**Background**

Workshops and packaging halls run rough vacuum lines for pumps, suction cups and clamping fixtures. Their operators need to see at a glance how deep the vacuum is, at places without electric power. We need a round dial vacuum gauge that screws upright into a port below it.

**Goals**

- Show 0 to -0.1 MPa against the room air in steps of 0.002 MPa, over the 270° scale of our other gauges. The pointer turns counterclockwise as the vacuum deepens.
- Space the divisions at least 3.5 mm apart along the scale's outer edge, for reading from 2 m.
- Keep the error within 1.5% of span at 20 °C, above the first tenth of the scale.
- Withstand sudden venting of the line, several times an hour.
- Allow opening every two years to reset zero and span with hand tools. A seal must show any other opening.

**Constraints**

- The port is M20×1.5 for a gauge shank to EN 837-1, sealed by a flat gasket. Fitters use a 17 mm spanner and up to 40 N·m.
- The port's axis stands 30 mm in front of a wall. The gauge may be 115 mm wide, 55 mm deep and 150 mm high from the stem's lower end, and may weigh 0.45 kg. The port alone carries it.
- The line holds air or nitrogen at -50 to 150 °C, never above room pressure. The surroundings are at -20 to 50 °C.
- Protection is IP40: no 1 mm wire may enter.
- Volume is 30,000 a year. This is a mid-priced stock article, so cost counts for more than finish.
- We are a pressure gauge maker, and tools should be shared with gauges of this size. Our finest gear hob is module 0.3. Each gauge gets one hand adjustment at a test bench.

The designer's answer:

**What the port, the wall and the eye ask for**

The scale sets the size. Fifty divisions over 270° are 5.4° each, so 3.5 mm between them needs a scale radius of at least 37 mm. An 80 mm gauge with 9 mm between scale and rim has a radius of 31 mm and gives 2.9 mm, which is too little. I take a 100 mm bezel and a 41 mm scale radius, for 3.9 mm.

An error of 1.5% is 4.05° of pointer travel. Friction, play and an off-centre dial must share that.

The heaviest load is the fitter. At 40 N·m the thread presses the stem's end face onto its gasket with about 40,000 / (0.2 × 20) = 10,000 N. That face has 215 mm², so it carries 47 MPa. The 18 mm neck lies above the thread and carries only the torque, at 35 MPa of shear. The spanner square carries slightly more, 40,000 / (0.208 × 17³) = 39 MPa, or about 40 MPa with its corners turned down to 20 mm. Forged CW617N yields at about 140 MPa, or 80 MPa in shear, so it takes that, provided the torque never passes through the case or the measuring parts.

**Turning one bar into movement**

Without power, the vacuum itself must move the pointer. A capsule of two corrugated discs is one way. At 60 mm across, it has a 188 mm seam to keep tight and needs its own pressing tools. A curved flat tube has two end joints of about 45 mm each and uses the bending tools of a pressure gauge. I choose the tube.

It is phosphor bronze, 20 × 4 mm with a 0.25 mm wall, bent to a 36 mm radius over 245°. I estimate that one bar curls it by 1.2% of its arc, or 2.9°, at about 82 MPa. Both figures need testing. The link's eye lies 48.4 mm from the centre of that turn, so it travels about 2.5 mm.

**From 2.5 mm to 270°**

A coiled tube could drive the pointer directly, but at 1.2% it would need 270 / 0.012 = 22,500° of arc, over 60 turns. A rack on the tip would need a pinion of about 0.5 mm pitch radius, which is under four teeth at module 0.3.

So a link pushes a 6.6 mm tail on a toothed sector, which drives a 12-tooth pinion. The sector has the pitch of a 150-tooth wheel, so the ratio is 12.5. The tail turns 2.48 / 6.6 = 0.376 rad, or about 21.6°, and the pointer 270°. Only 20 teeth are cut. The tail is cranked 11° so that it stands square to the link at mid-scale, which keeps the reading nearly linear.

A hairspring of 0.05 × 0.8 mm bronze holds the same tooth flanks in touch throughout. Its rate is 0.917 N·mm² / 252 mm = 0.0036 N·mm/rad. Wound 270° at rest, it gives 0.017 N·mm, rising to 0.034 at full vacuum.

**Adjusting at the bench, and again in two years**

Tubes scatter in both tip position and stiffness. The link has a loop that pliers open or close by up to 1.5 mm, for position and linearity. The link's lower pin sits in a slider that moves 1.5 mm either way along the tail, for span. One M2 screw clamps it from the front.

Zero is set by pulling the pointer's hub off a 1:40 taper and refitting it. A riveted pointer would need a second adjuster.

**One brass piece carries everything**

The socket holds the stem, the tube's pocket and the seats for movement and case. Cut from bar, it would need a block of 21 × 32 × 90 mm, or 60 cm³. A hot forging needs about 28 cm³ plus flash, so at 30,000 a year I forge it in CW617N and machine only the working faces. The dies ask for 4° of draft and about 1 mm of stock on those faces.

The 17 mm spanner square sits below the case, so tightening loads only the socket. Two pegs on the front plate enter reamed holes in the socket and place the pointer's shaft.

Both tube ends are soft-soldered with 0.1 mm gaps. Brazing would hold more heat, but it would soften the drawn tube that acts as the spring. The solder melts near 220 °C, 70 °C above the hottest line.

**When the line is vented at once**

Tube and passages hold about 11 cm³. A cup with a 0.5 mm orifice is pressed into the inlet. Choked air passes 0.196 mm² × 200 m/s = 39 cm³/s at most, so filling takes about 0.3 s or more.

The pointer then swings past zero until a stop pin catches it, 5° beyond. A pin 5° before zero would hold the pointer for the first 1.9 kPa, nearly a whole division, and one within the 4.05° of allowed error could touch a pointer at rest. Those 5° are only 0.05 mm at the link. If the tube springs further, the play of the link's pins takes up another 0.2 mm. The far end needs no stop, since vacuum ends at one atmosphere.

**A shell that opens, but not unnoticed**

A rolled-on bezel is cheap but cannot be reopened. Mine slips over the case and takes two radial M2 screws, both cross-drilled, so that one seal wire runs through both heads and, on its way there and back, behind the stem. Laid round the bezel alone, it could slip off over the glass, where the way from head to head is about 118 mm instead of 161 mm, and the slack would let the screws out. With only one drilled, the bezel might be tilted open on it. A sponge gasket presses the glass onto a moulded polycarbonate ring, which holds the dial down.

Case and bezel are drawn in DC01 steel, 0.6 and 0.55 mm thick, and powder coated. The case is slotted from the stem to its rim, so the finished works slide in from the front. A 21 mm square on the socket fills the rear of the slot, and the bezel covers the rest.

**Making the small parts**

Plates, link, slider, sector, dial and pointer are stamped. Bearings are reamed, and the sector's teeth are hobbed. Pillars, pins and hub are cold-headed and staked. The pinion shaft and the sector's arbor are turned in nickel silver and run directly in brass plates. Screws and wave washers are bought to standard sizes.

The painted dial is pad-printed in black, with 0, -0.02, -0.04, -0.06, -0.08 and -0.1 inside the bold ticks and MPa below the shaft, all 5 mm high. Ink has no depth, so the model shows only the ticks.

**Order of assembly**

1. Solder the tube and its end piece to the socket, then wash and leak test.
2. Build the movement between its plates. Wind the hairspring with the sector out of mesh, and oil the pivots.
3. Screw the movement on, rivet the link and press in the restrictor.
4. Slide the works into the case and fit the two M4 screws from behind.
5. On the test bench, trim loop and span against a test dial that is cut away over them. In the same session, change to the gauge's own dial, add the ring and press on the pointer at a known vacuum.
6. Close with glass, gasket and bezel, and wire and seal the bezel's two screws.

**Check against the brief**

- **Range, scale and direction:** scale and direction are met, with 50 divisions over 270°. The range is to be tested, as the tube's curl is an estimate. The slider suits 0.376 × 5.1 = 1.9 mm to 0.376 × 8.1 = 3.0 mm of travel; beyond that, the tube must change. The pointer rests free on the zero tick, since the pin stands 5° past it and the allowed error is 4.05°.
- **Division spacing:** met, 3.9 mm against 3.5 mm.
- **Accuracy:** to be tested. I estimate 1.4° from oiled friction, 0.7° from a shaft 0.5 mm off centre and 0.3° from the linkage, 2.4° in all against 4.05°. With dry pivots, friction alone may reach 3.5° and the total fails, so the oil matters: it must be shown to last two years, and be renewed at each opening. The tube's hysteresis isn't in this sum and must be measured.
- **Venting:** to be tested for repeated cycles, and for how the pin catches the pointer's overswing. The orifice can clog, and is cleared with a wire from the port.
- **Resetting and seal:** met for resetting. The sealing isn't met yet: the wire and its seal are missing from the model and must be added before release. The wire, drawn tight through both heads and behind the stem both ways, must be cut before either screw can be turned out. Resetting span means lifting off pointer, ring and dial.
- **Port and spanner:** met, with M20×1.5, a 6 mm spigot and 17 mm flats. The stem's strength at 40 N·m is to be proved on samples.
- **Wall:** met once the gauge is in place, where the rear screw heads reach 25.6 mm of the 30 mm behind the port's axis. Missed for screwing it in: the bezel sweeps a radius of about 55 mm round that axis, so the port must swivel or be off the wall meanwhile. Does every port of the buyer's allow that? If not, the stem needs a loose threaded sleeve that turns without the case and a collar fixed on below it to take the thrust, two more pieces to pay for and to prove at 40 N·m.
- **Size:** met, 100 mm wide (106 mm across the bezel screws), 49.6 mm deep over the rear screws and 135 mm high, within 115, 55 and 150 mm.
- **Mass:** met, 395 g of the 450 g allowed, all carried by the stem.
- **Temperature:** to be tested, above all the solder at 150 °C.
- **Gases:** met for air and nitrogen. Brass, bronze and solder touch the gas, so corrosive gases are excluded.
- **IP40:** to be tested. The gap in front of the stem is 0.5 mm, but the bezel's gap reaches 0.9 mm when it is pushed to one side, which leaves little for the tolerances of drawn sheet. These must be added up before release, and the bezel drawn narrower if the gap can reach 1 mm.
- **One hand adjustment:** to be tested. With the works already in the case, one session sets loop, span and pointer, though it holds the bench longer. Trimming them outside the case would make the pointer a second session. Below the case's rim, the loop lies 43 - 28.1 = 14.9 mm deep and the span screw's head 43 - 29.2 = 13.8 mm. Both are clear of the front plate and at least 8 mm from the case wall, so long-nosed pliers and a driver should reach them.
- **Hob and shared tools:** met for the hob, at module 0.3. Which other tools can be shared is to be confirmed.
- **Cost:** not costed.

One weak spot remains. A leaking tube scraps the gauge, because its joints cannot be remade in service.

The model that follows has the plain stem, without the threaded sleeve. Next:

1. Get the buyer's answer on the ports. Release waits for it, and for the sleeve if any port is fixed.
2. Run the tests left open above on samples. Release waits for these as well.
3. Try the assembly order on the bench, reaching loop and span screw from the front of the case before the dial covers them. Release waits for this, since parts must change if the tools do not reach.
4. Cost the gauge at 30,000 a year and settle which tools are shared. Release waits for both.

design.py (build123d, millimetres) builds the pieces and their assembly, and ends with product, the parts list, where each made piece names the folder of its shop programs. Its other words: bodies: what moves as one, the first standing still; joins: how the copies of a body hold; joints: a tree, each at 0 in the pose drawn; holds_by: the pair that keeps a setting, or hand, or load; stops: copies that meet at the end of a range; loops: pins that close a linkage; couples: gears, screws, belts and cables; springs: their two ends; order: each copy with the way it comes from, and how far; show: about six seconds of the product at work; stands: false if it is held, hung or bolted down; mounted: what a wall, door or bench holds; flexes: a piece that bends as the hinge; yearly: how many are made in a year; spec: the ratings, loads, sizes and flows of such a product.

FILE: design.py
"""Bourdon tube vacuum gauge, 100 mm, 0 to -0.1 MPa, M20x1.5 below."""
from math import acos, asin, atan2, cos, degrees, pi, radians, sin, sqrt, tan

from build123d import *

# The gauge is laid out as seen on the dial: x right, y up, z forward from the back of the case.

# Enclosure
BEZEL_D, BEZEL_OPENING, BEZEL_T, BEZEL_R, BEZEL_SLOPE = 100, 89, 0.55, 1.8, 15
DEPTH, BEZEL_H = 46, 13
CASE_D, CASE_H, CASE_T, CASE_R, STEM_PLAY, COAT_ROOM = 98, 43, 0.6, 3, 0.3, 0.1
RING_BORE, RING_MOUTH = 87, 89
RING_D, RING_H, RING_WALL, RING_DRAFT = 95.8, 5.5, 1.5, 2
WINDOW_D, WINDOW_T, GASKET_T, GASKET_BORE, GASKET_SQUEEZE = 96, 2, 3, 89.6, 1.2
SEAL_ANGLE = -30
BEZEL_SCREW_Z, BEZEL_SCREW, BEZEL_SCREW_L = 37.2, 2, 4
BUSH_D, BUSH_L, BUSH_SHANK, BUSH_FLARE_H, BUSH_ROOM = 4, 2.1, 3.2, 0.2, 0.4
BUSH_BITE, BUSH_MOUTH = 0.05, 2.2

# Standard parts
CLEARANCE = {2: 2.4, 3: 3.4, 4: 4.3}  # ISO 273 holes; M4 is the fine one, to centre the case
PAN_HEAD = {2: (4, 1.6), 3: (5.6, 2.4), 4: (8, 3.1)}  # across and high, to ISO 7045
WASHER, WASHER_T = {2: (2.2, 5), 3: (3.2, 7), 4: (4.3, 9)}, 0.5  # DIN 137 bore and outside; the wave is drawn flat
SEAL_HEAD_D, SEAL_HEAD_H, SEAL_WIRE_D, DRIVER_SLOT = 3.8, 3, 1.2, 0.5  # DIN 404 M2
PITCH = {2: 0.4, 3: 0.5, 4: 0.7, 20: 1.5}

# Socket: M20x1.5 to ISO 261, spigot and sealing face after EN 837-1; heights from the spigot's end
CENTRE_H, STEM_D, STEM_CHAMFER, NECK_D, SPIGOT_D, EDGE_BREAK = 85, 20, 1.2, 18, 6, 0.4
SPIGOT_H, THREAD_TOP, NECK_TOP = 3, 18.5, 21.5
FLATS, FLATS_FROM, FLATS_H = 17, 23.5, 11
STEM_Z, BORE, CROSS_BORE, SQUARE, SQUARE_FROM, SQUARE_H, COLLAR_TO = 22, 3.3, 2.5, 21, 35.5, 3.5, 42.5
BLOCK_W, BLOCK_TOP, BLOCK_BOTTOM, SPINE_TOP, SPINE_Z, SPINE_BLEND = 10, -16.5, -44, 5, 8, 10
SEAT_Z, SEAT_END, PEG_YS, PEG_HOLE, PEG_HOLE_DEPTH, PEG_PLAY, PEG_H = 30, -41.5, (-19, -37), 2, 2, 0.05, 0.5
FORGE_DRAFT, FORGE_R, FORGE_STOCK = 4, 1.5, 1
CASE_SCREW, CASE_SCREW_L, PLATE_SCREW, PLATE_SCREW_L = 4, 8, 3, 6
SCREW_YS = {CASE_SCREW: (0, -30), PLATE_SCREW: (-23.5, -31)}
TAPPED = {CASE_SCREW: (9, 11), PLATE_SCREW: (5.5, 7)}  # depth of thread and of drilled hole
POCKET_DEPTH, SOLDER_GAP, OVERRUN = 2.5, 0.1, 1.5
RESTRICTOR_D, RESTRICTOR_L, RESTRICTOR_SEAT, RESTRICTOR_TIGHT = 3.8, 3, 6, 0.05
RESTRICTOR_BORE, ORIFICE, ORIFICE_L = 3, 0.5, 0.8

# Bourdon tube and end piece; one bar of vacuum curls this section by 1.2% of its arc, 2.5 mm at the lug, at 82 MPa
TUBE_R, TUBE_ARC, TUBE_W, TUBE_H, TUBE_WALL, TUBE_TIP = 36, 245, 20, 4, 0.25, 3.5
CAP_T, CAP_R, CAP_LAP, CAP_RIM, LUG_W, LUG_OUT, LUG_EYE = 0.5, 1, 2.5, 0.3, 4, 3.1, 5.5

# Movement
MODULE, PINION_TEETH, SECTOR_TEETH, TEETH_CUT = 0.3, 12, 150, 20  # the finest hob
PRESSURE_ANGLE, SHIFT, BACKLASH = 20, 0.4, 0.02  # the pinion is shifted out and the sector in
MOVEMENT_ANGLE, PLATE_T, PLATE_R, PLATE_GAP = -18, 1, 3.8, 9
BEARING_D, PIVOT_L, RUNNING, TIGHT, END_PLAY, LEAD_IN = 1.2, 1.4, 0.04, 0.03, 0.2, 0.15
PILLAR_D, TENON_D, RIVET_PLAY, UPSET, UPSET_H = 4, 2.5, 0.1, 1.45, 0.6
SECTOR_T, SECTOR_HUB, SECTOR_ARM, SECTOR_RIM, SECTOR_BORE = 1, 7, 4, 3, 3
ARBOR_D, ARBOR_COLLAR, ARBOR_LIP, ARBOR_LIP_H = 2.5, 4, 3.5, 0.3
TAIL_R, TAIL_W, TAIL_CRANK, SPAN_ADJUST = 6.6, 5.4, 11, 1.5  # the crank squares tail and link at mid-scale
SLIDER_L, SLIDER_W, SLIDER_T, SPAN_SCREW, SPAN_SCREW_L = 6.5, 4.5, 2, 2, 4
LINK_T, LINK_W, LINK_END, LINK_EYE, LOOP_R, LOOP_H, BLEND_R = 0.8, 1.2, 4, 1.6, 2, 6, 1
LOOP_AT = 5.8  # from the lug's eye, so that the loop clears the span washer at every setting
PIVOT_HEAD_D, PIVOT_HEAD_H, PIVOT_SHANK, PIVOT_PLAY = 2.6, 0.6, 1, 0.1
SHAFT_D, PINION_W, TAPER_L, TAPER, TAPER_TIGHT = 3, 2.5, 3, 1 / 40, 0.01
COLLET_D, COLLET_FLANGE, COLLET_FLANGE_H, COLLET_LIP, COLLET_LIP_H, COLLET_SLIT = 4.6, 5.4, 0.8, 5.2, 0.5, 0.5
HAIR_T, HAIR_W, HAIR_PITCH, HAIR_TURNS, HAIR_LEG, HAIR_PRELOAD = 0.05, 0.8, 0.8, 7, 10.5, 270
WEDGE_D, WEDGE_L, WEDGE_TIGHT = 1.2, 6, 0.02

# Dial and pointer; the rest angle runs clockwise from twelve o'clock, and a pin ends the overswing past it
DIAL_D, DIAL_T, DIAL_Z, DIAL_HOLE, TAB_W, TAB_PLAY, TAB_YS = 96.3, 0.8, 34.5, 5, 4, 0.4, (36, -33)
SCALE_ARC, DIVISIONS, SCALE_R, TICK_R, HALF_TICK_R, BOLD_TICK_R = 270, 50, 41, 36.5, 34.5, 32.4
TICK_W, TICK_VEE, BOLD_STROKES, BOLD_PITCH = 0.4, 60, 5, 0.3
REST_ANGLE, OVERSWING, ARM_L, ARM_ROOT, ARM_TIP, BOSS_D = 135, 5, 40.5, 2.4, 0.6, 8.3
FAN_L, FAN_W, FAN_ROOT, FAN_CURVE, FAN_CORNER = 16.3, 11, 2.2, 36, 1.2
POINTER_T, POINTER_Z = 0.4, 37.7
HUB_D, HUB_H, HUB_DIMPLE, STOP_R, STOP_D = 6.6, 1.2, 1.6, 32.2, 2.2
HUB_BORE, HUB_SHANK, STOP_H, STOP_TENON = 1, 3.5, 4.2, 1.5


def polar(r, angle):
    return Vector(r * cos(radians(angle)), r * sin(radians(angle)))


def bearing(v):
    return degrees(atan2(v.Y, v.X))


# Levels
DIAL_FACE = DIAL_Z + DIAL_T
WINDOW_Z = DIAL_FACE + RING_H
TUBE_Z = STEM_Z - (TUBE_W - TUBE_H) / 2
LUG_Z = TUBE_Z + TUBE_W / 2 + LUG_OUT  # front faces of lug and sector
SECTOR_Z = LUG_Z - SECTOR_T
REAR_Z = SEAT_Z - PLATE_GAP
REAR_SHOULDER, FRONT_SHOULDER = REAR_Z + END_PLAY, SEAT_Z - END_PLAY
PINION_Z = SECTOR_Z - (PINION_W - SECTOR_T) / 2
HAIR_Z = PINION_Z - COLLET_FLANGE_H - HAIR_W / 2
SHAFT_END = POINTER_Z + POINTER_T + HUB_H - EDGE_BREAK
SHOULDER_H = LINK_T + 2 * END_PLAY
HUB_MOUTH = HUB_BORE - TAPER * EDGE_BREAK - TAPER_TIGHT
CAP_FLOOR = sqrt(CAP_R**2 - (CAP_R - SOLDER_GAP)**2) - CAP_R  # from the tube's tip, which seats on the floor's radius
CAP_MOUTH = CAP_LAP + CAP_R + CAP_T
TICK_DEPTH = TICK_W / 2 / tan(radians(TICK_VEE / 2))

# The stem as turned, radius and height
STEM = Plane((0, -CENTRE_H, STEM_Z), x_dir=(1, 0, 0), z_dir=(0, 1, 0))
STEM_AXIS = Axis(STEM.origin, STEM.z_dir)
STEM_NOSE = [(SPIGOT_D / 2 - EDGE_BREAK, 0), (SPIGOT_D / 2, EDGE_BREAK), (SPIGOT_D / 2, SPIGOT_H),
             (STEM_D / 2 - STEM_CHAMFER, SPIGOT_H), (STEM_D / 2, SPIGOT_H + STEM_CHAMFER)]
STEM_NECK = [(STEM_D / 2, THREAD_TOP - (STEM_D - NECK_D) / 2), (NECK_D / 2, THREAD_TOP),
             (NECK_D / 2, NECK_TOP), (STEM_D / 2, NECK_TOP)]
BORE_DEPTH, CROSS_DEPTH = CENTRE_H - TUBE_R + OVERRUN, BLOCK_W / 2

# Places in the movement, whose x runs from the pinion to the arbor
RATIO = SECTOR_TEETH / PINION_TEETH
PINION_D, SECTOR_R = MODULE * (PINION_TEETH + 2 + 2 * SHIFT), MODULE * (SECTOR_TEETH / 2 + 1 - SHIFT)
HAIR_RADII = [(COLLET_D + HAIR_T + k * HAIR_PITCH) / 2 for k in range(2 * HAIR_TURNS + 1)]  # half coils
WEDGE_TIP = WEDGE_D + WEDGE_TIGHT - TAPER * (WEDGE_L + PILLAR_D) / 2
WEDGE_FLAT = sqrt(WEDGE_D**2 - HAIR_W**2) / 2 - HAIR_T + WEDGE_TIGHT
ANCHOR = Vector(WEDGE_L / 2 - HAIR_LEG, HAIR_RADII[-1] + HAIR_T / 2 + WEDGE_FLAT - WEDGE_TIGHT)  # as the hairspring is drawn
ARBOR_AT = Vector(MODULE * (PINION_TEETH + SECTOR_TEETH) / 2, 0)
SPRING_PILLAR_AT = Vector(-ANCHOR.length, 0)
PILLAR_AT = Vector(21, 8.5)
PLATE_SCREWS_AT, PEGS_AT = ([polar(y, 90 - MOVEMENT_ANGLE) for y in ys] for ys in (SCREW_YS[PLATE_SCREW], PEG_YS))

# Linkage at rest; the curling tip turns about the centroid of the tube's arc
SWEEP = REST_ANGLE + SCALE_ARC / 2  # one bar gives the whole scale arc
SWING = SWEEP / RATIO
COIL_CENTRE = Vector(-BLOCK_W / 2, 0)
TUBE_ROOT = COIL_CENTRE + Vector(POCKET_DEPTH, -TUBE_R)
TIP_ANGLE = 270 - TUBE_ARC
TIP = COIL_CENTRE + polar(TUBE_R, TIP_ANGLE) + polar(TUBE_TIP, TIP_ANGLE - 90)
EYE = TIP + polar(LUG_EYE, TIP_ANGLE - 90)
CURL_CENTRE = COIL_CENTRE + polar(TUBE_R * sin(radians(TUBE_ARC / 2)) / radians(TUBE_ARC / 2), 270 - TUBE_ARC / 2)
ARBOR = polar(ARBOR_AT.X, MOVEMENT_ANGLE)
SECTOR_ANGLE = MOVEMENT_ANGLE + SWING / 2
TAIL_ANGLE = SECTOR_ANGLE + TAIL_CRANK
TAIL_PIN, TAIL_SCREW = (ARBOR + polar(r, TAIL_ANGLE) for r in (TAIL_R, TAIL_R + SLIDER_L))
LINK_L = (TAIL_PIN - EYE).length
LINK_ROCK = (-2.2, 0.1)  # degrees that the link turns on its rivet, from full vacuum to the overswing

# Places on the wall and the dial
WALL_ANGLES = (SEAL_ANGLE, SEAL_ANGLE + 180)
BEZEL_HOLE_LEAD = (CLEARANCE[BEZEL_SCREW] - BEZEL_SCREW) / 2  # the gasket holds the holes' rear edges against the screws
BUSH_SEAT = sqrt((CASE_D / 2 - CASE_T)**2 - (BUSH_D / 2)**2)
TABS = [(0, y) for y in TAB_YS]  # unlike above and below, so that the dial fits one way up
TICK_STEP = SCALE_ARC / DIVISIONS
DECADE = [BOLD_TICK_R, *[TICK_R] * 4, HALF_TICK_R, *[TICK_R] * 4]  # inner ends of ten ticks, clockwise
BOLD_ANGLES = [90 + SCALE_ARC / 2 - k * TICK_STEP for k in range(0, DIVISIONS + 1, len(DECADE))]  # zero is the last
BOLD_OFFSETS = [(k - BOLD_STROKES // 2) * BOLD_PITCH for k in range(BOLD_STROKES)]
ARM_AT_STOP = ARM_ROOT - (ARM_ROOT - ARM_TIP) * STOP_R / ARM_L
STOP_AT = polar(STOP_R, 90 - REST_ANGLE - OVERSWING - degrees(asin((STOP_D + ARM_AT_STOP) / 2 / STOP_R)))


def curl(swing):
    """Degrees that the tube's tip turns to rock the sector by swing."""
    arm, reach = EYE - CURL_CENTRE, ARBOR + polar(TAIL_R, TAIL_ANGLE - swing) - CURL_CENTRE
    corner = acos((arm.length**2 + reach.length**2 - LINK_L**2) / (2 * arm.length * reach.length))
    return bearing(arm) - bearing(reach) - degrees(corner)


def on_wall(angle, r):
    """A place at the level of the bezel's screws, z outward."""
    return Rot(Z=angle) * Pos(r, 0, BEZEL_SCREW_Z) * Rot(Y=90)


# Features that several pieces share

def round_step(d, z0, z1, mode=Mode.ADD):
    """A length of one diameter along z."""
    with Locations((0, 0, (z0 + z1) / 2)):
        Cylinder(d / 2, abs(z1 - z0), mode=mode)


def rim(piece, level):
    """The outer edge of a round piece at its nth level along z."""
    return piece.edges().filter_by(GeomType.CIRCLE).group_by(Axis.Z)[level].sort_by(SortBy.RADIUS)[-1]


def riveted_tenon(d, grip):
    """A tenon below z = 0, upset behind a sheet as thick as grip."""
    round_step(d, 0, -grip)
    round_step(UPSET * d, -grip, -grip - UPSET_H)


def driver_slot(top):
    with Locations((0, 0, top)):
        Box(2 * SEAL_HEAD_D, DRIVER_SLOT, 2 * DRIVER_SLOT, mode=Mode.SUBTRACT)


def drilled(mouth, d, depth):
    """A blind hole along the z of mouth, with the point of a 118 degree drill."""
    with Locations(mouth):
        round_step(d, 0, depth, Mode.SUBTRACT)
        with Locations((0, 0, depth + 0.15 * d)):
            Cone(d / 2, 0, 0.3 * d, mode=Mode.SUBTRACT)


def wall_holes(d, forward=0):
    with Locations([Pos(Z=forward) * on_wall(angle, 0) for angle in WALL_ANGLES]):
        round_step(d, RING_BORE / 2, BEZEL_D, Mode.SUBTRACT)


def bush_notches():
    """Two notches in a rim, by which it passes the bushes of the case."""
    with BuildSketch() as notches, PolarLocations(CASE_D / 2 - CASE_T, 2, SEAL_ANGLE):
        RectangleRounded(2 * (BUSH_L + BUSH_ROOM), BUSH_D + 2 * BUSH_ROOM, BLEND_R)
    extrude(notches.sketch, amount=RING_H, mode=Mode.SUBTRACT)


def bar(a, b, width, mode=Mode.ADD):
    """A round-ended bar between two centres of a sketch."""
    SlotCenterPoint((Vector(a) + Vector(b)) / 2, Vector(b), width, mode=mode)


def tooth_gap(teeth, shift):
    """The involute gap between two teeth, on +x."""
    pitch_r, alpha = MODULE * teeth / 2, radians(PRESSURE_ANGLE)
    base_r, root_r, top_r = pitch_r * cos(alpha), pitch_r + (shift - 1.25) * MODULE, pitch_r + (shift + 1.2) * MODULE
    start_r = max(base_r, root_r)

    def flank(r, side):
        roll = acos(min(1, base_r / r))
        half = (MODULE * (pi / 2 - 2 * shift * tan(alpha)) + BACKLASH) / (2 * pitch_r) + tan(roll) - roll - tan(alpha) + alpha
        return polar(r, side * degrees(half))

    with BuildSketch() as gap:
        with BuildLine():
            for side in (1, -1):
                Spline([flank(start_r + (top_r - start_r) * k / 4, side) for k in range(5)])
                if root_r < base_r:
                    Line(flank(root_r, side), flank(base_r, side))
            for r in (root_r, top_r):
                ThreePointArc(flank(r, 1), (r, 0), flank(r, -1))
        make_face()
    return gap.sketch


def stroke(start, end):
    """An engraved vee along x."""
    with BuildPart() as vee:
        with BuildSketch(Plane.YZ):
            Polygon((-TICK_W / 2, 0), (0, -TICK_DEPTH), (TICK_W / 2, 0), align=None)
        half = (end - start - TICK_W) / 2
        extrude(amount=half)
        with BuildSketch(Plane.YZ.offset(half)):
            Polygon((-TICK_W / 2, 0), (0, -TICK_DEPTH), (0, 0), align=None)
        revolve(axis=Axis((half, 0, 0), (0, 0, 1)), revolution_arc=180)
        mirror(about=Plane.YZ)
    return Pos((start + end) / 2, 0, DIAL_T) * vee.part


# Pressure system

def forged_pad(outline, width):
    """A drafted, rounded block that the dies part at x = 0, from its outline in y and z."""
    with BuildPart() as pad:
        extrude(outline, amount=width / 2, taper=FORGE_DRAFT)
        fillet(pad.faces().sort_by(Axis.Z)[-1].edges(), FORGE_R)
        mirror(about=Plane.XY)
    return Plane.YZ * pad.part


def socket_forging():
    """Block with a spine for the case, collar and round stem, with stock on the faces that are machined."""
    stem_r, side = STEM_D / 2 + FORGE_STOCK, SQUARE + 2 * FORGE_STOCK
    back, front, corner = CASE_T - 1.5 * FORGE_STOCK, SEAT_Z + FORGE_STOCK, FORGE_R + FORGE_STOCK
    with BuildSketch() as block:
        Polygon((BLOCK_BOTTOM, back), (SPINE_TOP, back), (SPINE_TOP, SPINE_Z), (BLOCK_TOP, SPINE_Z), (BLOCK_TOP, front),
                (BLOCK_BOTTOM, front), align=None)
        root, *corners = block.vertices().sort_by_distance((BLOCK_TOP, SPINE_Z))
        fillet(corners, corner)
        fillet(block.vertices().sort_by_distance(root)[0], SPINE_BLEND)
    with BuildSketch() as collar, Locations((COLLAR_TO - CENTRE_H, STEM_Z)):
        RectangleRounded(COLLAR_TO - SQUARE_FROM + corner, side, corner, align=(Align.MAX, Align.CENTER))
    with BuildPart() as forging:
        add([forged_pad(block.sketch, BLOCK_W), forged_pad(collar.sketch, side)])
        with BuildSketch(Plane(STEM.origin)) as stem:
            Polygon((0, -2 * FORGE_STOCK), (stem_r, -FORGE_STOCK), (stem_r, SQUARE_FROM), (0, SQUARE_FROM), align=None)
            fillet(stem.vertices().group_by(Axis.X)[-1].sort_by(Axis.Y)[0], FORGE_R)
        revolve(axis=STEM_AXIS)
    return forging.part


def make_socket():
    side = Plane((-BLOCK_W / 2, -TUBE_R, TUBE_Z), x_dir=(0, 0, 1), z_dir=(1, 0, 0))
    with BuildPart() as socket:
        add(socket_forging())
        split(bisect_by=STEM)
        with BuildSketch(Plane(STEM.origin)):
            Polygon(*STEM_NOSE, *STEM_NECK, (STEM_D / 2, SQUARE_FROM), (STEM_D, SQUARE_FROM), (STEM_D, 0), align=None)
        revolve(axis=STEM_AXIS, mode=Mode.SUBTRACT)
        with BuildSketch(STEM.offset(FLATS_FROM)):  # spanner square, a corner forward
            Circle(STEM_D)
            Rectangle(FLATS, FLATS, rotation=45, mode=Mode.SUBTRACT)
        extrude(amount=FLATS_H, mode=Mode.SUBTRACT)
        with BuildSketch(STEM.offset(SQUARE_FROM)):  # square that shuts the opening of the case
            Circle(STEM_D)
            Rectangle(SQUARE, SQUARE, mode=Mode.SUBTRACT)
        extrude(amount=SQUARE_H, mode=Mode.SUBTRACT)
        split(bisect_by=Plane.XY.offset(CASE_T))  # seats for case and movement
        with Locations((0, SEAT_END, SEAT_Z)):
            Box(STEM_D, TUBE_R, 2 * FORGE_STOCK, align=(Align.CENTER, Align.MIN, Align.MIN), mode=Mode.SUBTRACT)
        with BuildSketch(side):  # pocket for the tube, and the passage to it
            SlotOverall(TUBE_W + 2 * SOLDER_GAP, TUBE_H + 2 * SOLDER_GAP)
        extrude(amount=POCKET_DEPTH, mode=Mode.SUBTRACT)
        drilled(STEM.location, BORE, BORE_DEPTH)
        drilled(side.location * Pos(STEM_Z - TUBE_Z, 0), CROSS_BORE, CROSS_DEPTH)
        with Locations(STEM.location):  # reamed seat for the restrictor
            round_step(RESTRICTOR_D, 0, RESTRICTOR_SEAT, Mode.SUBTRACT)
        for y in PEG_YS:  # reamed holes that locate the movement
            drilled(Pos(0, y, SEAT_Z) * Rot(X=180), PEG_HOLE, PEG_HOLE_DEPTH)
        for d, z, facing in ((CASE_SCREW, CASE_T, 0), (PLATE_SCREW, SEAT_Z, 180)):
            thread_depth, depth = TAPPED[d]
            for mouth in [Pos(0, y, z) * Rot(X=facing) for y in SCREW_YS[d]]:
                drilled(mouth, d - PITCH[d], depth)
                with Locations(mouth):
                    round_step(d, 0, thread_depth, Mode.SUBTRACT)
    return socket.part


def make_restrictor():
    """A thin cup pushed into the inlet; its orifice spares the pointer at a sudden venting, and is cleared from the port."""
    with BuildPart() as restrictor:
        round_step(RESTRICTOR_D + RESTRICTOR_TIGHT, 0, RESTRICTOR_L)
        chamfer(rim(restrictor, 0), LEAD_IN)
        round_step(RESTRICTOR_BORE, ORIFICE_L, RESTRICTOR_L, Mode.SUBTRACT)
        Hole(ORIFICE / 2)
    return restrictor.part


def make_bourdon_tube():
    with BuildPart() as tube:
        with BuildLine() as path:
            coil = CenterArc(COIL_CENTRE, TUBE_R, 270, -TUBE_ARC)
            Line(TUBE_ROOT, coil @ 0)
            Line(coil @ 1, TIP)
        with BuildSketch(Plane(TUBE_ROOT, x_dir=(0, 0, 1), z_dir=(-1, 0, 0))):
            SlotOverall(TUBE_W, TUBE_H)
            SlotOverall(TUBE_W - 2 * TUBE_WALL, TUBE_H - 2 * TUBE_WALL, mode=Mode.SUBTRACT)
        sweep(path=path.wire())
    return tube.part


def cap_form(inset):
    """All that lies under the end piece's inner face, moved in by inset: a well for the cup and an edge for the lug."""
    gap, flare = SOLDER_GAP + inset, CAP_R + CAP_T - inset
    with BuildPart() as form:
        with Locations((LUG_Z - TUBE_Z - inset, 0, CAP_MOUTH - inset)):
            Box(2 * TUBE_W, TUBE_W, TUBE_W, align=(Align.MAX, Align.CENTER, Align.MAX))
        fillet(form.edges().group_by(Axis.Z)[-1].sort_by(Axis.X)[-1], 2 * CAP_T - inset)
        with BuildSketch(Plane.XY.offset(CAP_FLOOR - inset)):
            SlotOverall(TUBE_W + 2 * gap, TUBE_H + 2 * gap)
        extrude(amount=TUBE_W, mode=Mode.SUBTRACT)
        fillet(form.faces().filter_by(Axis.Z).sort_by(Axis.Z)[1].edges(), CAP_R + inset)
        fillet(form.faces().sort_by(Axis.Z)[-1].inner_wires()[0].edges(), flare)
    return form.part


def make_end_piece():
    """A drawn cap that laps the tube's tip all round, with a lug bent from its rim; the tube ends at z = 0."""
    brim = 2 * (SOLDER_GAP + CAP_T + CAP_R + CAP_RIM)
    with BuildPart() as cap:
        with BuildSketch(Plane.XY.offset(CAP_MOUTH)):
            SlotOverall(TUBE_W + brim, TUBE_H + brim)
        extrude(amount=-CAP_MOUTH - LUG_EYE)
        with BuildSketch(Plane.YZ):
            bar((0, -LUG_EYE), (0, 2 * CAP_MOUTH), LUG_W)
            with Locations((0, -LUG_EYE)):
                Circle((PIVOT_SHANK + RIVET_PLAY) / 2, mode=Mode.SUBTRACT)
        extrude(amount=TUBE_W)
        add(cap_form(0), mode=Mode.INTERSECT)
        add(cap_form(CAP_T), mode=Mode.SUBTRACT)
    return cap.part


# Linkage and movement

def make_link():
    """Its loop is opened or closed with pliers, by up to 1.5 mm, to take up the tube's scatter and trim the linearity."""
    left, right = LOOP_AT - LOOP_R, LOOP_AT + LOOP_R
    with BuildPart() as link:
        with BuildSketch() as outline:
            with BuildLine():
                for eye, x in ((0, left), (LINK_L, right)):
                    FilletPolyline((eye, 0), (x, 0), (x, LOOP_H - LOOP_R), radius=LINK_W)
                CenterArc((LOOP_AT, LOOP_H - LOOP_R), LOOP_R, 0, 180)
            trace(line_width=LINK_W)
            with Locations((0, 0), (LINK_L, 0)):
                Circle(LINK_END / 2)
            fillet([v for v in outline.vertices() if 0 < min(v.X, LINK_L - v.X) < LINK_END / 2], BLEND_R)
        extrude(amount=LINK_T, dir=(0, 0, 1))
        with Locations((0, 0), (LINK_L, 0)):
            Hole(LINK_EYE / 2)
    return link.part


def make_link_rivet(shoulder=SHOULDER_H, grip=CAP_T):
    with BuildPart() as rivet:
        round_step(PIVOT_HEAD_D, shoulder, shoulder + PIVOT_HEAD_H)
        fillet(rim(rivet, -1), EDGE_BREAK)
        round_step(LINK_EYE - PIVOT_PLAY, 0, shoulder)
        riveted_tenon(PIVOT_SHANK, grip)
    return rivet.part


def make_span_pin():
    """A longer link rivet, staked in the slider, which it keys in the inner slot of the sector's tail."""
    return make_link_rivet(SECTOR_T + SHOULDER_H, SLIDER_T)


def make_slider():
    """Moves behind the sector's tail to set the span; one screw clamps it from the front."""
    with BuildPart() as slider:
        with BuildSketch():
            bar((0, 0), (SLIDER_L, 0), SLIDER_W)
        extrude(amount=SLIDER_T)
        Hole((PIVOT_SHANK + RIVET_PLAY) / 2)
        with Locations((SLIDER_L, 0)):
            Hole(SPAN_SCREW / 2)
    return slider.part


def make_plate(*foot):
    """The rear plate; with a foot, the flat of the front plate, which is screwed to the socket."""
    with BuildPart() as plate:
        with BuildSketch():
            Polygon(SPRING_PILLAR_AT, *foot, ARBOR_AT, PILLAR_AT, align=None)
            offset(amount=PLATE_R)
        extrude(amount=PLATE_T)
        with Locations((0, 0), ARBOR_AT):
            Hole(BEARING_D / 2)
        with Locations(SPRING_PILLAR_AT, PILLAR_AT):
            Hole((TENON_D + RIVET_PLAY) / 2)
        if foot:
            with Locations(PLATE_SCREWS_AT):
                Hole(CLEARANCE[PLATE_SCREW] / 2)
    return plate.part


def make_front_plate():
    """Two half-sheared pegs enter the socket and put the pinion on the dial's axis."""
    with BuildPart() as plate:
        add(make_plate(PEGS_AT[-1]))
        with Locations(PEGS_AT):
            round_step(PEG_HOLE - PEG_PLAY, 0, -PEG_H)
            round_step(PEG_HOLE - PEG_PLAY, PLATE_T, PLATE_T - PEG_H, Mode.SUBTRACT)
    return plate.part


def make_pillar():
    with BuildPart() as pillar:
        round_step(PILLAR_D, 0, PLATE_GAP / 2)
        riveted_tenon(TENON_D, PLATE_T)
        mirror(about=Plane.XY.offset(PLATE_GAP / 2))
    return pillar.part


def make_spring_pillar():
    with BuildPart() as pillar:
        add(make_pillar())
        with Locations(Pos(Z=HAIR_Z - REAR_Z) * Rot(Y=90)):
            Hole(WEDGE_D / 2)
    return pillar.part


def sector_blank():
    half = 180 * TEETH_CUT / SECTOR_TEETH
    with BuildPart() as blank:
        with BuildSketch() as outline:
            Circle(SECTOR_R)
            Circle(SECTOR_R - SECTOR_RIM, mode=Mode.SUBTRACT)
            Polygon((0, 0), polar(2 * SECTOR_R, 180 - half), polar(2 * SECTOR_R, 180 + half), align=None, mode=Mode.INTERSECT)
            bar((0, 0), (SECTOR_RIM - SECTOR_R, 0), SECTOR_ARM)
            bar((0, 0), polar(TAIL_R + SLIDER_L + SPAN_ADJUST, TAIL_CRANK), TAIL_W)
            Circle(SECTOR_HUB / 2)
            fillet([v for v in outline.vertices() if v.X < TAIL_R and Vector(v).length < SECTOR_R - BLEND_R], BLEND_R)
            for r, width in ((TAIL_R, LINK_EYE), (TAIL_R + SLIDER_L, CLEARANCE[SPAN_SCREW])):  # slots for the span pin and screw
                bar(polar(r - SPAN_ADJUST, TAIL_CRANK), polar(r + SPAN_ADJUST, TAIL_CRANK), width, Mode.SUBTRACT)
        extrude(amount=SECTOR_T)
        Hole(SECTOR_BORE / 2)
    return blank.part


def make_sector():
    pitch = 360 / SECTOR_TEETH
    gap = tooth_gap(SECTOR_TEETH, -SHIFT)
    with BuildPart() as sector:
        add(sector_blank())
        with BuildSketch():
            with PolarLocations(0, TEETH_CUT + 1, 180 - TEETH_CUT * pitch / 2, TEETH_CUT * pitch, endpoint=True):
                add(gap)
        extrude(amount=SECTOR_T, both=True, mode=Mode.SUBTRACT)
    return sector.part


def make_arbor():
    with BuildPart() as arbor:
        round_step(BEARING_D - RUNNING, REAR_SHOULDER - PIVOT_L, FRONT_SHOULDER + PIVOT_L)
        chamfer([rim(arbor, 0), rim(arbor, -1)], LEAD_IN)
        round_step(ARBOR_COLLAR, REAR_SHOULDER, SECTOR_Z)
        round_step(SECTOR_BORE, SECTOR_Z, LUG_Z)
        round_step(ARBOR_LIP, LUG_Z, LUG_Z + ARBOR_LIP_H)  # staked over the sector
        round_step(ARBOR_D, LUG_Z, FRONT_SHOULDER)
    return arbor.part


def make_pinion_shaft():
    gap = tooth_gap(PINION_TEETH, SHIFT)
    with BuildPart() as shaft:
        round_step(BEARING_D - RUNNING, REAR_SHOULDER - PIVOT_L, SHAFT_END - TAPER_L)
        with Locations((0, 0, SHAFT_END - TAPER_L / 2)):  # taper for the pointer's hub
            Cone((HUB_BORE + TAPER * TAPER_L) / 2, HUB_BORE / 2, TAPER_L)
        chamfer([rim(shaft, 0), rim(shaft, -1)], LEAD_IN)
        round_step(SHAFT_D + TIGHT, REAR_SHOULDER, FRONT_SHOULDER)
        chamfer(rim(shaft, 2), EDGE_BREAK)  # leads the collet on
        with BuildSketch(Plane.XY.offset(PINION_Z)):
            Circle(PINION_D / 2)
            with PolarLocations(0, PINION_TEETH, 180 / PINION_TEETH):
                add(gap, mode=Mode.SUBTRACT)
        extrude(amount=PINION_W)
    return shaft.part


def make_hairspring():
    """Half coils about two centres, running counterclockwise outward, then a straight leg."""
    with BuildPart() as spring:
        with BuildLine() as path:
            for k, r in enumerate(HAIR_RADII):
                coil = CenterArc((0, -(k % 2) * HAIR_PITCH / 2), r, 180 * (k % 2) - 90, 180)
            Line(coil @ 1, coil @ 1 - Vector(HAIR_LEG, 0))
        with BuildSketch(Plane((0, -HAIR_RADII[0], 0), x_dir=(0, 1, 0), z_dir=(1, 0, 0))):
            Rectangle(HAIR_T, HAIR_W)
        sweep(path=path.wire())
    return spring.part


def make_collet():
    """Split, so that it springs onto the shaft; its lip is staked over the hairspring's first half coil."""
    with BuildPart() as collet:
        round_step(COLLET_FLANGE, HAIR_W / 2, HAIR_W / 2 + COLLET_FLANGE_H)
        round_step(COLLET_D, -HAIR_W / 2, HAIR_W / 2)
        round_step(COLLET_LIP, -HAIR_W / 2, -HAIR_W / 2 - COLLET_LIP_H)
        Hole(SHAFT_D / 2)
        with Locations((COLLET_D / 2, 0)):
            Box(COLLET_D, COLLET_SLIT, COLLET_D, mode=Mode.SUBTRACT)
    return collet.part


def make_wedge():
    """A taper pin, pushed in until its flat jams the hairspring's leg in the pillar."""
    with BuildPart() as wedge:
        Cone(WEDGE_TIP / 2, (WEDGE_TIP + TAPER * WEDGE_L) / 2, WEDGE_L)
        chamfer(rim(wedge, 0), LEAD_IN)
        split(bisect_by=Plane.XZ.offset(-WEDGE_FLAT))
    return wedge.part


# Display

def make_dial():
    ticks = [Rot(Z=-k * TICK_STEP) * stroke(r, SCALE_R) for k, r in enumerate(DECADE)]
    bold = stroke(BOLD_TICK_R, TICK_R)
    with BuildPart() as dial:
        with BuildSketch():
            with Locations(TABS):  # four tabs that lie in the notches of the case
                Rectangle(CASE_D, TAB_W)
            Circle(CASE_D / 2, mode=Mode.INTERSECT)
            Circle(DIAL_D / 2)
            Circle(DIAL_HOLE / 2, mode=Mode.SUBTRACT)
            with Locations(STOP_AT):
                Circle((STOP_TENON + RIVET_PLAY) / 2, mode=Mode.SUBTRACT)
        extrude(amount=DIAL_T)
        bush_notches()
        add([Rot(Z=angle) * tick for angle in BOLD_ANGLES[:-1] for tick in ticks], mode=Mode.SUBTRACT)
        add(Rot(Z=BOLD_ANGLES[-1]) * ticks[0], mode=Mode.SUBTRACT)  # the zero tick ends the scale
        for y in BOLD_OFFSETS:  # bold ticks are strokes side by side
            if y:
                add([Rot(Z=angle) * Pos(0, y) * bold for angle in BOLD_ANGLES], mode=Mode.SUBTRACT)
    return dial.part


def make_stop_pin():
    with BuildPart() as pin:
        round_step(STOP_D, 0, STOP_H)
        fillet(rim(pin, -1), EDGE_BREAK)
        riveted_tenon(STOP_TENON, DIAL_T)
    return pin.part


def make_pointer():
    with BuildPart() as pointer:
        with BuildSketch() as outline:
            with BuildLine():
                Polyline((ARM_L, 0), (ARM_L, ARM_TIP / 2), (0, ARM_ROOT / 2), (0, FAN_ROOT / 2))
                RadiusArc((0, FAN_ROOT / 2), (-FAN_L, FAN_W / 2), FAN_CURVE)
                Line((-FAN_L, FAN_W / 2), (-FAN_L, 0))
                mirror(about=Plane.XZ)
            make_face()
            Circle(BOSS_D / 2)
            fillet([v for v in outline.vertices().group_by(Axis.X)[0] if abs(v.Y) > FAN_CORNER], FAN_CORNER)
        extrude(amount=POINTER_T, dir=(0, 0, 1))
        Hole((HUB_SHANK + RIVET_PLAY) / 2)
    return pointer.part


def make_hub():
    """Its bore has the taper of the pinion shaft, so that it can be pulled and refitted to set the zero."""
    length = HUB_H + POINTER_T + UPSET_H
    with BuildPart() as hub:
        round_step(HUB_D, 0, HUB_H)
        fillet(rim(hub, -1), EDGE_BREAK)
        riveted_tenon(HUB_SHANK, POINTER_T)
        with Locations((0, 0, HUB_H - length / 2)):
            Cone((HUB_MOUTH + TAPER * length) / 2, HUB_MOUTH / 2, length, mode=Mode.SUBTRACT)
        with Locations((0, 0, HUB_H - HUB_DIMPLE / 4)):
            Cone(0, HUB_DIMPLE / 2, HUB_DIMPLE / 2, mode=Mode.SUBTRACT)
    return hub.part


# Enclosure

def make_case():
    with BuildPart() as case:
        round_step(CASE_D, 0, CASE_H)
        fillet(rim(case, 0), CASE_R)
        offset(amount=-CASE_T, openings=case.faces().sort_by(Axis.Z)[-1])
        with BuildSketch(Plane.XZ), Locations((0, STEM_Z - SQUARE / 2 - STEM_PLAY)):  # stem opening
            RectangleRounded(SQUARE + 2 * STEM_PLAY, CASE_H, CASE_T, align=(Align.CENTER, Align.MIN))
        extrude(amount=CASE_D, mode=Mode.SUBTRACT)
        with BuildSketch(Plane.XY.offset(DIAL_Z - COAT_ROOM)), Locations(TABS):
            Rectangle(CASE_D, TAB_W + TAB_PLAY)  # notches that carry the dial
        extrude(amount=CASE_H, mode=Mode.SUBTRACT)
        with Locations([(0, y) for y in SCREW_YS[CASE_SCREW]]):
            Hole(CLEARANCE[CASE_SCREW] / 2)
        wall_holes(BUSH_SHANK - BUSH_BITE)
    return case.part


def make_rivet_bush():
    """A thread for a bezel screw: its knurl bites in the thin wall, and its counterbored end is flared to the wall's curve."""
    outside = CASE_D / 2 + BUSH_FLARE_H
    with BuildPart() as bush:
        round_step(BUSH_D, BUSH_L, -BUSH_L)
        with BuildSketch(Plane.YZ), Locations((0, BUSH_SEAT)):
            Circle(CASE_D / 2)
            split(bisect_by=Plane.XZ)
        extrude(amount=BUSH_D, both=True, mode=Mode.SUBTRACT)
        round_step(BUSH_SHANK, 0, -BUSH_L)
        with Locations(Pos(Z=BUSH_SEAT) * Rot(Y=90)):
            Cylinder(outside, 2 * BUSH_D, mode=Mode.INTERSECT)
        Hole(BEZEL_SCREW / 2)
        round_step(BUSH_MOUTH, -CASE_T / 2, -BUSH_L, Mode.SUBTRACT)
    return bush.part


def bezel_form(inset, skirt=BEZEL_H):
    """All that lies within the bezel's outer face, moved in by inset: a rounded crown that falls to the glass."""
    r, centre = BEZEL_R - inset, Vector(BEZEL_D / 2 - BEZEL_R, DEPTH - BEZEL_R)
    with BuildPart() as form:
        with BuildSketch(Plane.XZ):
            with BuildLine():
                crown = CenterArc(centre, r, 0, 90 + BEZEL_SLOPE)
                lip = crown @ 1 + polar((BEZEL_D - BEZEL_OPENING) / 2, 180 + BEZEL_SLOPE)
                Polyline(crown @ 1, lip, (0, lip.Y), (0, DEPTH - skirt), (centre.X + r, DEPTH - skirt), crown @ 0)
            make_face()
        revolve(axis=Axis.Z)
    return form.part


def make_bezel():
    with BuildPart() as bezel:
        add(bezel_form(0))
        add(bezel_form(BEZEL_T), mode=Mode.SUBTRACT)
        Hole(BEZEL_OPENING / 2)
        wall_holes(CLEARANCE[BEZEL_SCREW], BEZEL_HOLE_LEAD)
    return bezel.part


def make_spacer_ring():
    """A flared wall that holds the dial down, with a flange that carries the window."""
    inner, web = RING_BORE / 2, RING_H - RING_WALL
    flare, lean = (RING_MOUTH - RING_BORE) / 2 * web / RING_H, RING_WALL * tan(radians(RING_DRAFT))
    with BuildPart() as ring:
        with BuildSketch(Plane.XZ) as section:
            corner = (inner + RING_WALL + flare, web)
            Polygon((inner, 0), (inner + RING_WALL, 0), corner, (RING_D / 2 - lean, web), (RING_D / 2, RING_H),
                    (RING_MOUTH / 2, RING_H), align=None)
            fillet(section.vertices().sort_by_distance(corner)[0], RING_WALL / 2)
        revolve(axis=Axis.Z)
        bush_notches()
    return ring.part


def make_window():
    with BuildPart() as window:
        round_step(WINDOW_D, 0, WINDOW_T)
    return window.part


def make_window_gasket():
    """A sponge cushion for the glass, squeezed 40% under the bezel's lip and 27% on average; the case breathes past it."""
    with BuildPart() as gasket:  # drawn free, sunk alike into glass and bezel
        round_step(WINDOW_D, 0, GASKET_T)
        Hole(GASKET_BORE / 2)
    return gasket.part


# Standard parts

def make_screw(d, length):
    head_d, head_h = PAN_HEAD[d]
    with BuildPart() as screw:
        round_step(head_d, 0, head_h)
        fillet(rim(screw, -1), head_h / 2)
        round_step(d, 0, -length)
        with Locations((0, 0, head_h)), PolarLocations(0, 2, angular_range=180):
            Box(d, d / 5, head_h, mode=Mode.SUBTRACT)
    return screw.part


def make_washer(d):
    bore, outside = WASHER[d]
    with BuildPart() as washer:
        round_step(outside, 0, WASHER_T)
        Hole(bore / 2)
    return washer.part


def make_sealing_screw():
    with BuildPart() as screw:
        round_step(SEAL_HEAD_D, 0, SEAL_HEAD_H)
        fillet(rim(screw, -1), SEAL_HEAD_H / 3)
        round_step(BEZEL_SCREW, 0, -BEZEL_SCREW_L)
        driver_slot(SEAL_HEAD_H)
        with Locations(Pos(Z=(SEAL_HEAD_H - DRIVER_SLOT) / 2) * Rot(Y=90)):
            Hole(SEAL_WIRE_D / 2)
    return screw.part


UPRIGHT = Pos(0, STEM_Z, CENTRE_H) * Rot(X=90)
HAIR_ANGLE = MOVEMENT_ANGLE + 180 - bearing(ANCHOR)
SPRING_PILLAR = polar(SPRING_PILLAR_AT.X, MOVEMENT_ANGLE)
CENTRE = Vector(0, 0)


def place(z, at=CENTRE, angle=0):
    return UPRIGHT * Pos(at.X, at.Y, z) * Rot(Z=angle)


def point(z, at=CENTRE):
    return list(place(z, at).position)

if __name__ == "__main__":
    case_screw, plate_screw = make_screw(CASE_SCREW, CASE_SCREW_L), make_screw(PLATE_SCREW, PLATE_SCREW_L)
    case_seats = [place(0, Vector(0, y)) * Rot(X=180) for y in SCREW_YS[CASE_SCREW]]
    plate_seats = [place(SEAT_Z + PLATE_T, Vector(0, y)) for y in SCREW_YS[PLATE_SCREW]]
    assembly = Compound(children=[
        place(0) * make_socket(),  # Socket-1
        UPRIGHT * STEM.offset(RESTRICTOR_SEAT).location * Rot(X=180) * make_restrictor(),  # Restrictor-1
        place(TUBE_Z) * make_bourdon_tube(),  # Bourdon tube-1
        place(TUBE_Z, TIP, TIP_ANGLE) * Plane.ZX.location * make_end_piece(),  # End piece-1
        place(LUG_Z + END_PLAY, EYE, bearing(TAIL_PIN - EYE)) * make_link(),  # Link-1
        place(LUG_Z, EYE) * make_link_rivet(),  # Link rivet-1
        place(SECTOR_Z, TAIL_PIN) * make_span_pin(),  # Span pin-1
        place(SECTOR_Z - SLIDER_T, TAIL_PIN, TAIL_ANGLE) * make_slider(),  # Slider-1
        place(LUG_Z, TAIL_SCREW) * make_washer(SPAN_SCREW),  # Span washer-1
        place(LUG_Z + WASHER_T, TAIL_SCREW) * make_screw(SPAN_SCREW, SPAN_SCREW_L),  # Span screw-1
        place(SEAT_Z, angle=MOVEMENT_ANGLE) * make_front_plate(),  # Front plate-1
        place(REAR_Z - PLATE_T, angle=MOVEMENT_ANGLE) * make_plate(),  # Rear plate-1
        place(REAR_Z, angle=MOVEMENT_ANGLE) * Pos(PILLAR_AT) * make_pillar(),  # Pillar-1
        place(REAR_Z, SPRING_PILLAR, HAIR_ANGLE) * make_spring_pillar(),  # Spring pillar-1
        place(SECTOR_Z, ARBOR, SECTOR_ANGLE) * make_sector(),  # Sector-1
        place(0, ARBOR) * make_arbor(),  # Arbor-1
        place(0, angle=MOVEMENT_ANGLE - SWEEP / 2) * make_pinion_shaft(),  # Pinion shaft-1
        place(HAIR_Z, angle=HAIR_ANGLE) * make_hairspring(),  # Hairspring-1
        place(HAIR_Z, angle=HAIR_ANGLE + 180) * make_collet(),  # Collet-1
        place(HAIR_Z, SPRING_PILLAR, HAIR_ANGLE + 180) * Rot(Y=90) * make_wedge(),  # Wedge-1
        *[seat * make_washer(PLATE_SCREW) for seat in plate_seats],  # Movement washer
        *[seat * Pos(Z=WASHER_T) * plate_screw for seat in plate_seats],  # Movement screw
        place(DIAL_Z) * make_dial(),  # Dial-1
        place(DIAL_FACE, STOP_AT) * make_stop_pin(),  # Stop pin-1
        place(POINTER_Z, angle=90 - REST_ANGLE) * make_pointer(),  # Pointer-1
        place(POINTER_Z + POINTER_T) * make_hub(),  # Hub-1
        place(0) * make_case(),  # Case-1
        *[UPRIGHT * on_wall(angle, BUSH_SEAT) * Rot(X=180) * make_rivet_bush() for angle in WALL_ANGLES],  # Rivet bush
        *[seat * make_washer(CASE_SCREW) for seat in case_seats],  # Case washer
        *[seat * Pos(Z=WASHER_T) * case_screw for seat in case_seats],  # Case screw
        place(DIAL_FACE) * make_spacer_ring(),  # Spacer ring-1
        place(WINDOW_Z) * make_window(),  # Window-1
        place(WINDOW_Z + WINDOW_T - GASKET_SQUEEZE / 2) * make_window_gasket(),  # Window gasket-1
        place(0) * make_bezel(),  # Bezel-1
        *[UPRIGHT * on_wall(angle, BEZEL_D / 2) * make_sealing_screw() for angle in WALL_ANGLES],  # Sealing screw
    ])

FRONT, BACK = [0, -1, 0], [0, 1, 0]
CURL = curl(SWING)


def way(angle):
    return [cos(radians(angle)), 0, sin(radians(angle))]


def put(*copies, side=FRONT, travel=20):
    return {"put": list(copies), "from": side, "travel": travel}


def made(folder, material, finish="brass", **more):
    return {"folder": folder, "material": material, "finish": finish, **more}


def thread(d, length):
    return [{"male": True, "d": d, "pitch": PITCH[d], "from": [0, 0, 0], "to": [0, 0, -length]}]


product = {
    "name": "Bourdon tube vacuum gauge, 100 mm, bottom connection",
    "yearly": 30000,
    "pieces": {
        "Socket": made("socket", "brass CW617N", threads=[
            {"male": True, "d": STEM_D, "pitch": PITCH[STEM_D],
             "from": list(STEM.offset(SPIGOT_H).origin), "to": list(STEM.offset(THREAD_TOP).origin)}]),
        "Restrictor": made("restrictor", "brass C260"),
        "Bourdon tube": made("bourdon_tube", "phosphor bronze", "bronze", flexible=True),
        "End piece": made("end_piece", "brass C260"),
        "Link": made("link", "brass C260"),
        "Link rivet": made("link_rivet", "nickel silver", "nickel", set=True),
        "Span pin": made("span_pin", "nickel silver", "nickel", set=True),
        "Slider": made("slider", "brass C260"),
        "Front plate": made("front_plate", "brass C260"),
        "Rear plate": made("rear_plate", "brass C260"),
        "Pillar": made("pillar", "brass C260", set=True),
        "Spring pillar": made("spring_pillar", "brass C260", set=True),
        "Sector": made("sector", "brass C260"),
        "Arbor": made("arbor", "nickel silver", "nickel", set=True),
        "Pinion shaft": made("pinion_shaft", "nickel silver", "nickel"),  # nickel silver runs in brass at every pivot
        "Hairspring": made("hairspring", "phosphor bronze", "bronze", flexible=True),
        "Collet": made("collet", "brass C260", set=True),
        "Wedge": made("wedge", "brass C260"),
        "Dial": made("dial", "aluminium 5052-H32", "white paint"),
        "Stop pin": made("stop_pin", "brass C260", set=True),
        "Pointer": made("pointer", "aluminium 5052-H32", "black paint"),
        "Hub": made("hub", "brass C260", set=True),
        "Case": made("case", "steel DC01", "black paint"),
        "Rivet bush": made("rivet_bush", "brass C260", set=True),
        "Spacer ring": made("spacer_ring", "PC", "white plastic"),
        "Window": made("window", "soda-lime glass", "clear"),
        "Window gasket": made("window_gasket", "foam", "black rubber"),  # closed-cell EPDM sponge
        "Bezel": made("bezel", "steel DC01", "black paint"),
        "Span screw": {"bought": f"ISO7045 M{SPAN_SCREW}x{SPAN_SCREW_L}"},
        "Span washer": {"bought": f"DIN137 M{SPAN_SCREW}"},
        "Movement screw": {"bought": f"ISO7045 M{PLATE_SCREW}x{PLATE_SCREW_L}"},
        "Case screw": {"bought": f"ISO7045 M{CASE_SCREW}x{CASE_SCREW_L}"},
        "Movement washer": {"bought": f"DIN137 M{PLATE_SCREW}"},
        "Case washer": {"bought": f"DIN137 M{CASE_SCREW}"},
        "Sealing screw": {"bought": "capstan screw DIN 404 M2x4, cross-drilled for a seal wire",
                          "material": "brass", "finish": "brass", "threads": thread(BEZEL_SCREW, BEZEL_SCREW_L)},
    },
    "bodies": {
        "frame": ["Socket-1"],
        "tip": ["Bourdon tube-1", "End piece-1", "Link rivet-1"],  # the root of the tube stays with the socket
        "link": ["Link-1"],
        "sector": ["Sector-1", "Arbor-1", "Slider-1", "Span pin-1", "Span washer-1", "Span screw-1"],
        "pointer": ["Pinion shaft-1", "Collet-1", "Hairspring-1", "Hub-1", "Pointer-1"],  # only the spring's inner end turns
    },
    "joins": [
        ["Bourdon tube-1", "Socket-1", "solder"],  # tin-silver-copper soft solder at both ends, in a jig that pins the lug's eye
        ["End piece-1", "Bourdon tube-1", "solder"],
        ["Restrictor-1", "Socket-1", "press"],
        ["Link rivet-1", "End piece-1", "stake"],
        ["Span pin-1", "Slider-1", "stake"],
        *[[pillar, plate, "stake"] for pillar in ("Pillar-1", "Spring pillar-1") for plate in ("Front plate-1", "Rear plate-1")],
        ["Arbor-1", "Sector-1", "stake"],
        ["Pinion shaft-1", "Collet-1", "press"],
        ["Collet-1", "Hairspring-1", "stake"],
        ["Wedge-1", "Spring pillar-1", "press"],  # a taper, pushed in until it jams the hairspring's leg
        ["Stop pin-1", "Dial-1", "stake"],
        ["Hub-1", "Pointer-1", "stake"],
        ["Pinion shaft-1", "Hub-1", "press"],  # a self-holding taper, pushed on by hand and less tight than drawn
        *[[bush, "Case-1", "stake"] for bush in ("Rivet bush-1", "Rivet bush-2")],
    ],
    "joints": [
        # the tube bends all along its arc
        {"name": "curl", "type": "hinge", "on": "frame", "moves": "tip", "at": point(TUBE_Z, CURL_CENTRE), "axis": BACK,
         "range": [curl(-OVERSWING / RATIO), CURL], "flexes": "Bourdon tube-1", "holds_by": "load"},
        {"name": "link", "type": "hinge", "on": "tip", "moves": "link", "at": point(LUG_Z, EYE), "axis": BACK,
         "range": list(LINK_ROCK)},
        {"name": "sector", "type": "hinge", "on": "frame", "moves": "sector", "at": point(SECTOR_Z, ARBOR), "axis": BACK,
         "range": [-OVERSWING / RATIO, SWING]},
        {"name": "pointer", "type": "hinge", "on": "frame", "moves": "pointer", "at": point(PINION_Z), "axis": FRONT,
         "range": [-OVERSWING, SWEEP]},  # full vacuum ends the travel, so the far end has no stop
    ],
    "loops": [{"between": ["link", "sector"], "at": point(LUG_Z, TAIL_PIN), "axis": BACK}],
    "couples": [{"follows": "pointer", "drive": "sector", "ratio": RATIO, "between": ["Pinion shaft-1", "Sector-1"]}],
    "stops": [{"joint": "pointer", "at": -OVERSWING, "between": ["Pointer-1", "Stop pin-1"]}],
    "springs": [{"copy": "Hairspring-1", "from": ["pointer", point(HAIR_Z, polar(HAIR_RADII[0], HAIR_ANGLE - 90))],
                 "to": ["frame", point(HAIR_Z, Vector(-HAIR_LEG, HAIR_RADII[-1]).rotate(Axis.Z, HAIR_ANGLE))]}],
    "order": [
        {"put": ["Case-1"]},
        put("Rivet bush-1", side=way(SEAL_ANGLE + 180), travel=8),
        put("Rivet bush-2", side=way(SEAL_ANGLE), travel=8),
        {"group": "works", "steps": [
            {"put": ["Socket-1"]},
            put("Bourdon tube-1", side=way(180), travel=8),
            put("End piece-1", side=way(TIP_ANGLE - 90), travel=8),
            {"group": "movement", "steps": [
                {"put": ["Rear plate-1"]},
                put("Pillar-1", "Spring pillar-1"),
                {"group": "pinion", "steps": [{"put": ["Hairspring-1"]}, put("Collet-1"), put("Pinion shaft-1")]},
                put("@pinion"),
                {"group": "quadrant", "steps": [
                    {"put": ["Arbor-1"]},
                    put("Sector-1"),
                    put("Slider-1", side=BACK),
                    put("Link-1", "Span washer-1"),
                    put("Span pin-1", "Span screw-1")]},
                put("@quadrant"),
                put("Front plate-1"),
                put("Wedge-1", side=way(HAIR_ANGLE + 180))]},  # the spring is pinned last, and wound up with the sector out of mesh
            put("@movement"),
            put("Movement washer-1", "Movement washer-2"),
            put("Movement screw-1", "Movement screw-2"),
            put("Link rivet-1"),
            put("Restrictor-1", side=way(270))]},
        put("@works", travel=DEPTH),
        put("Case washer-1", "Case washer-2", side=BACK),
        put("Case screw-1", "Case screw-2", side=BACK),
        {"group": "face", "steps": [{"put": ["Dial-1"]}, put("Stop pin-1")]},
        put("@face"),
        {"group": "hand", "steps": [{"put": ["Pointer-1"]}, put("Hub-1")]},
        put("Spacer ring-1"),
        put("@hand"),
        put("Window-1"),
        put("Window gasket-1"),
        put("Bezel-1"),
        put("Sealing screw-1", side=way(SEAL_ANGLE)),
        put("Sealing screw-2", side=way(SEAL_ANGLE + 180)),
    ],
    "show": [
        {"move": {"curl": CURL / 2}, "seconds": 1.5},
        {"move": {"curl": CURL}, "seconds": 2.5},
        {"move": {"curl": 0}, "seconds": 2},
    ],
    "stands": False,
    "mounted": ["Socket-1"],
    "spec": {
        "size": [BEZEL_D, DEPTH + WASHER_T + PAN_HEAD[CASE_SCREW][1], CENTRE_H + BEZEL_D / 2],
        "grams": 395, "ip": 40, "mbar": 20,
        "lubricant": "a trace of low-temperature instrument oil on the four bearings and both link pins",
        "range_c": [-50, 150],  # of the medium; the air round the case stays under 60
        "mates": [["Socket-1", "M20x1.5"]],
        "vacuum": ["Socket-1", "Bourdon tube-1", "End piece-1"],
        "wetted": ["Socket-1", "Restrictor-1", "Bourdon tube-1", "End piece-1"],
        "meets": ["air", "N2"],
        "loads": [{"in": "Bourdon tube-1", "bar": -1}],
        "work": [{"drive": "curl", "by": "fluid", "out": "pointer", "travel": SWEEP}],
        "flows": [{"of": "air", "bar": -1, "in": [0, 0, 0.5], "out": point(TUBE_Z, TIP + polar(1, TIP_ANGLE + 90)), "bore": ORIFICE}],
    },
}
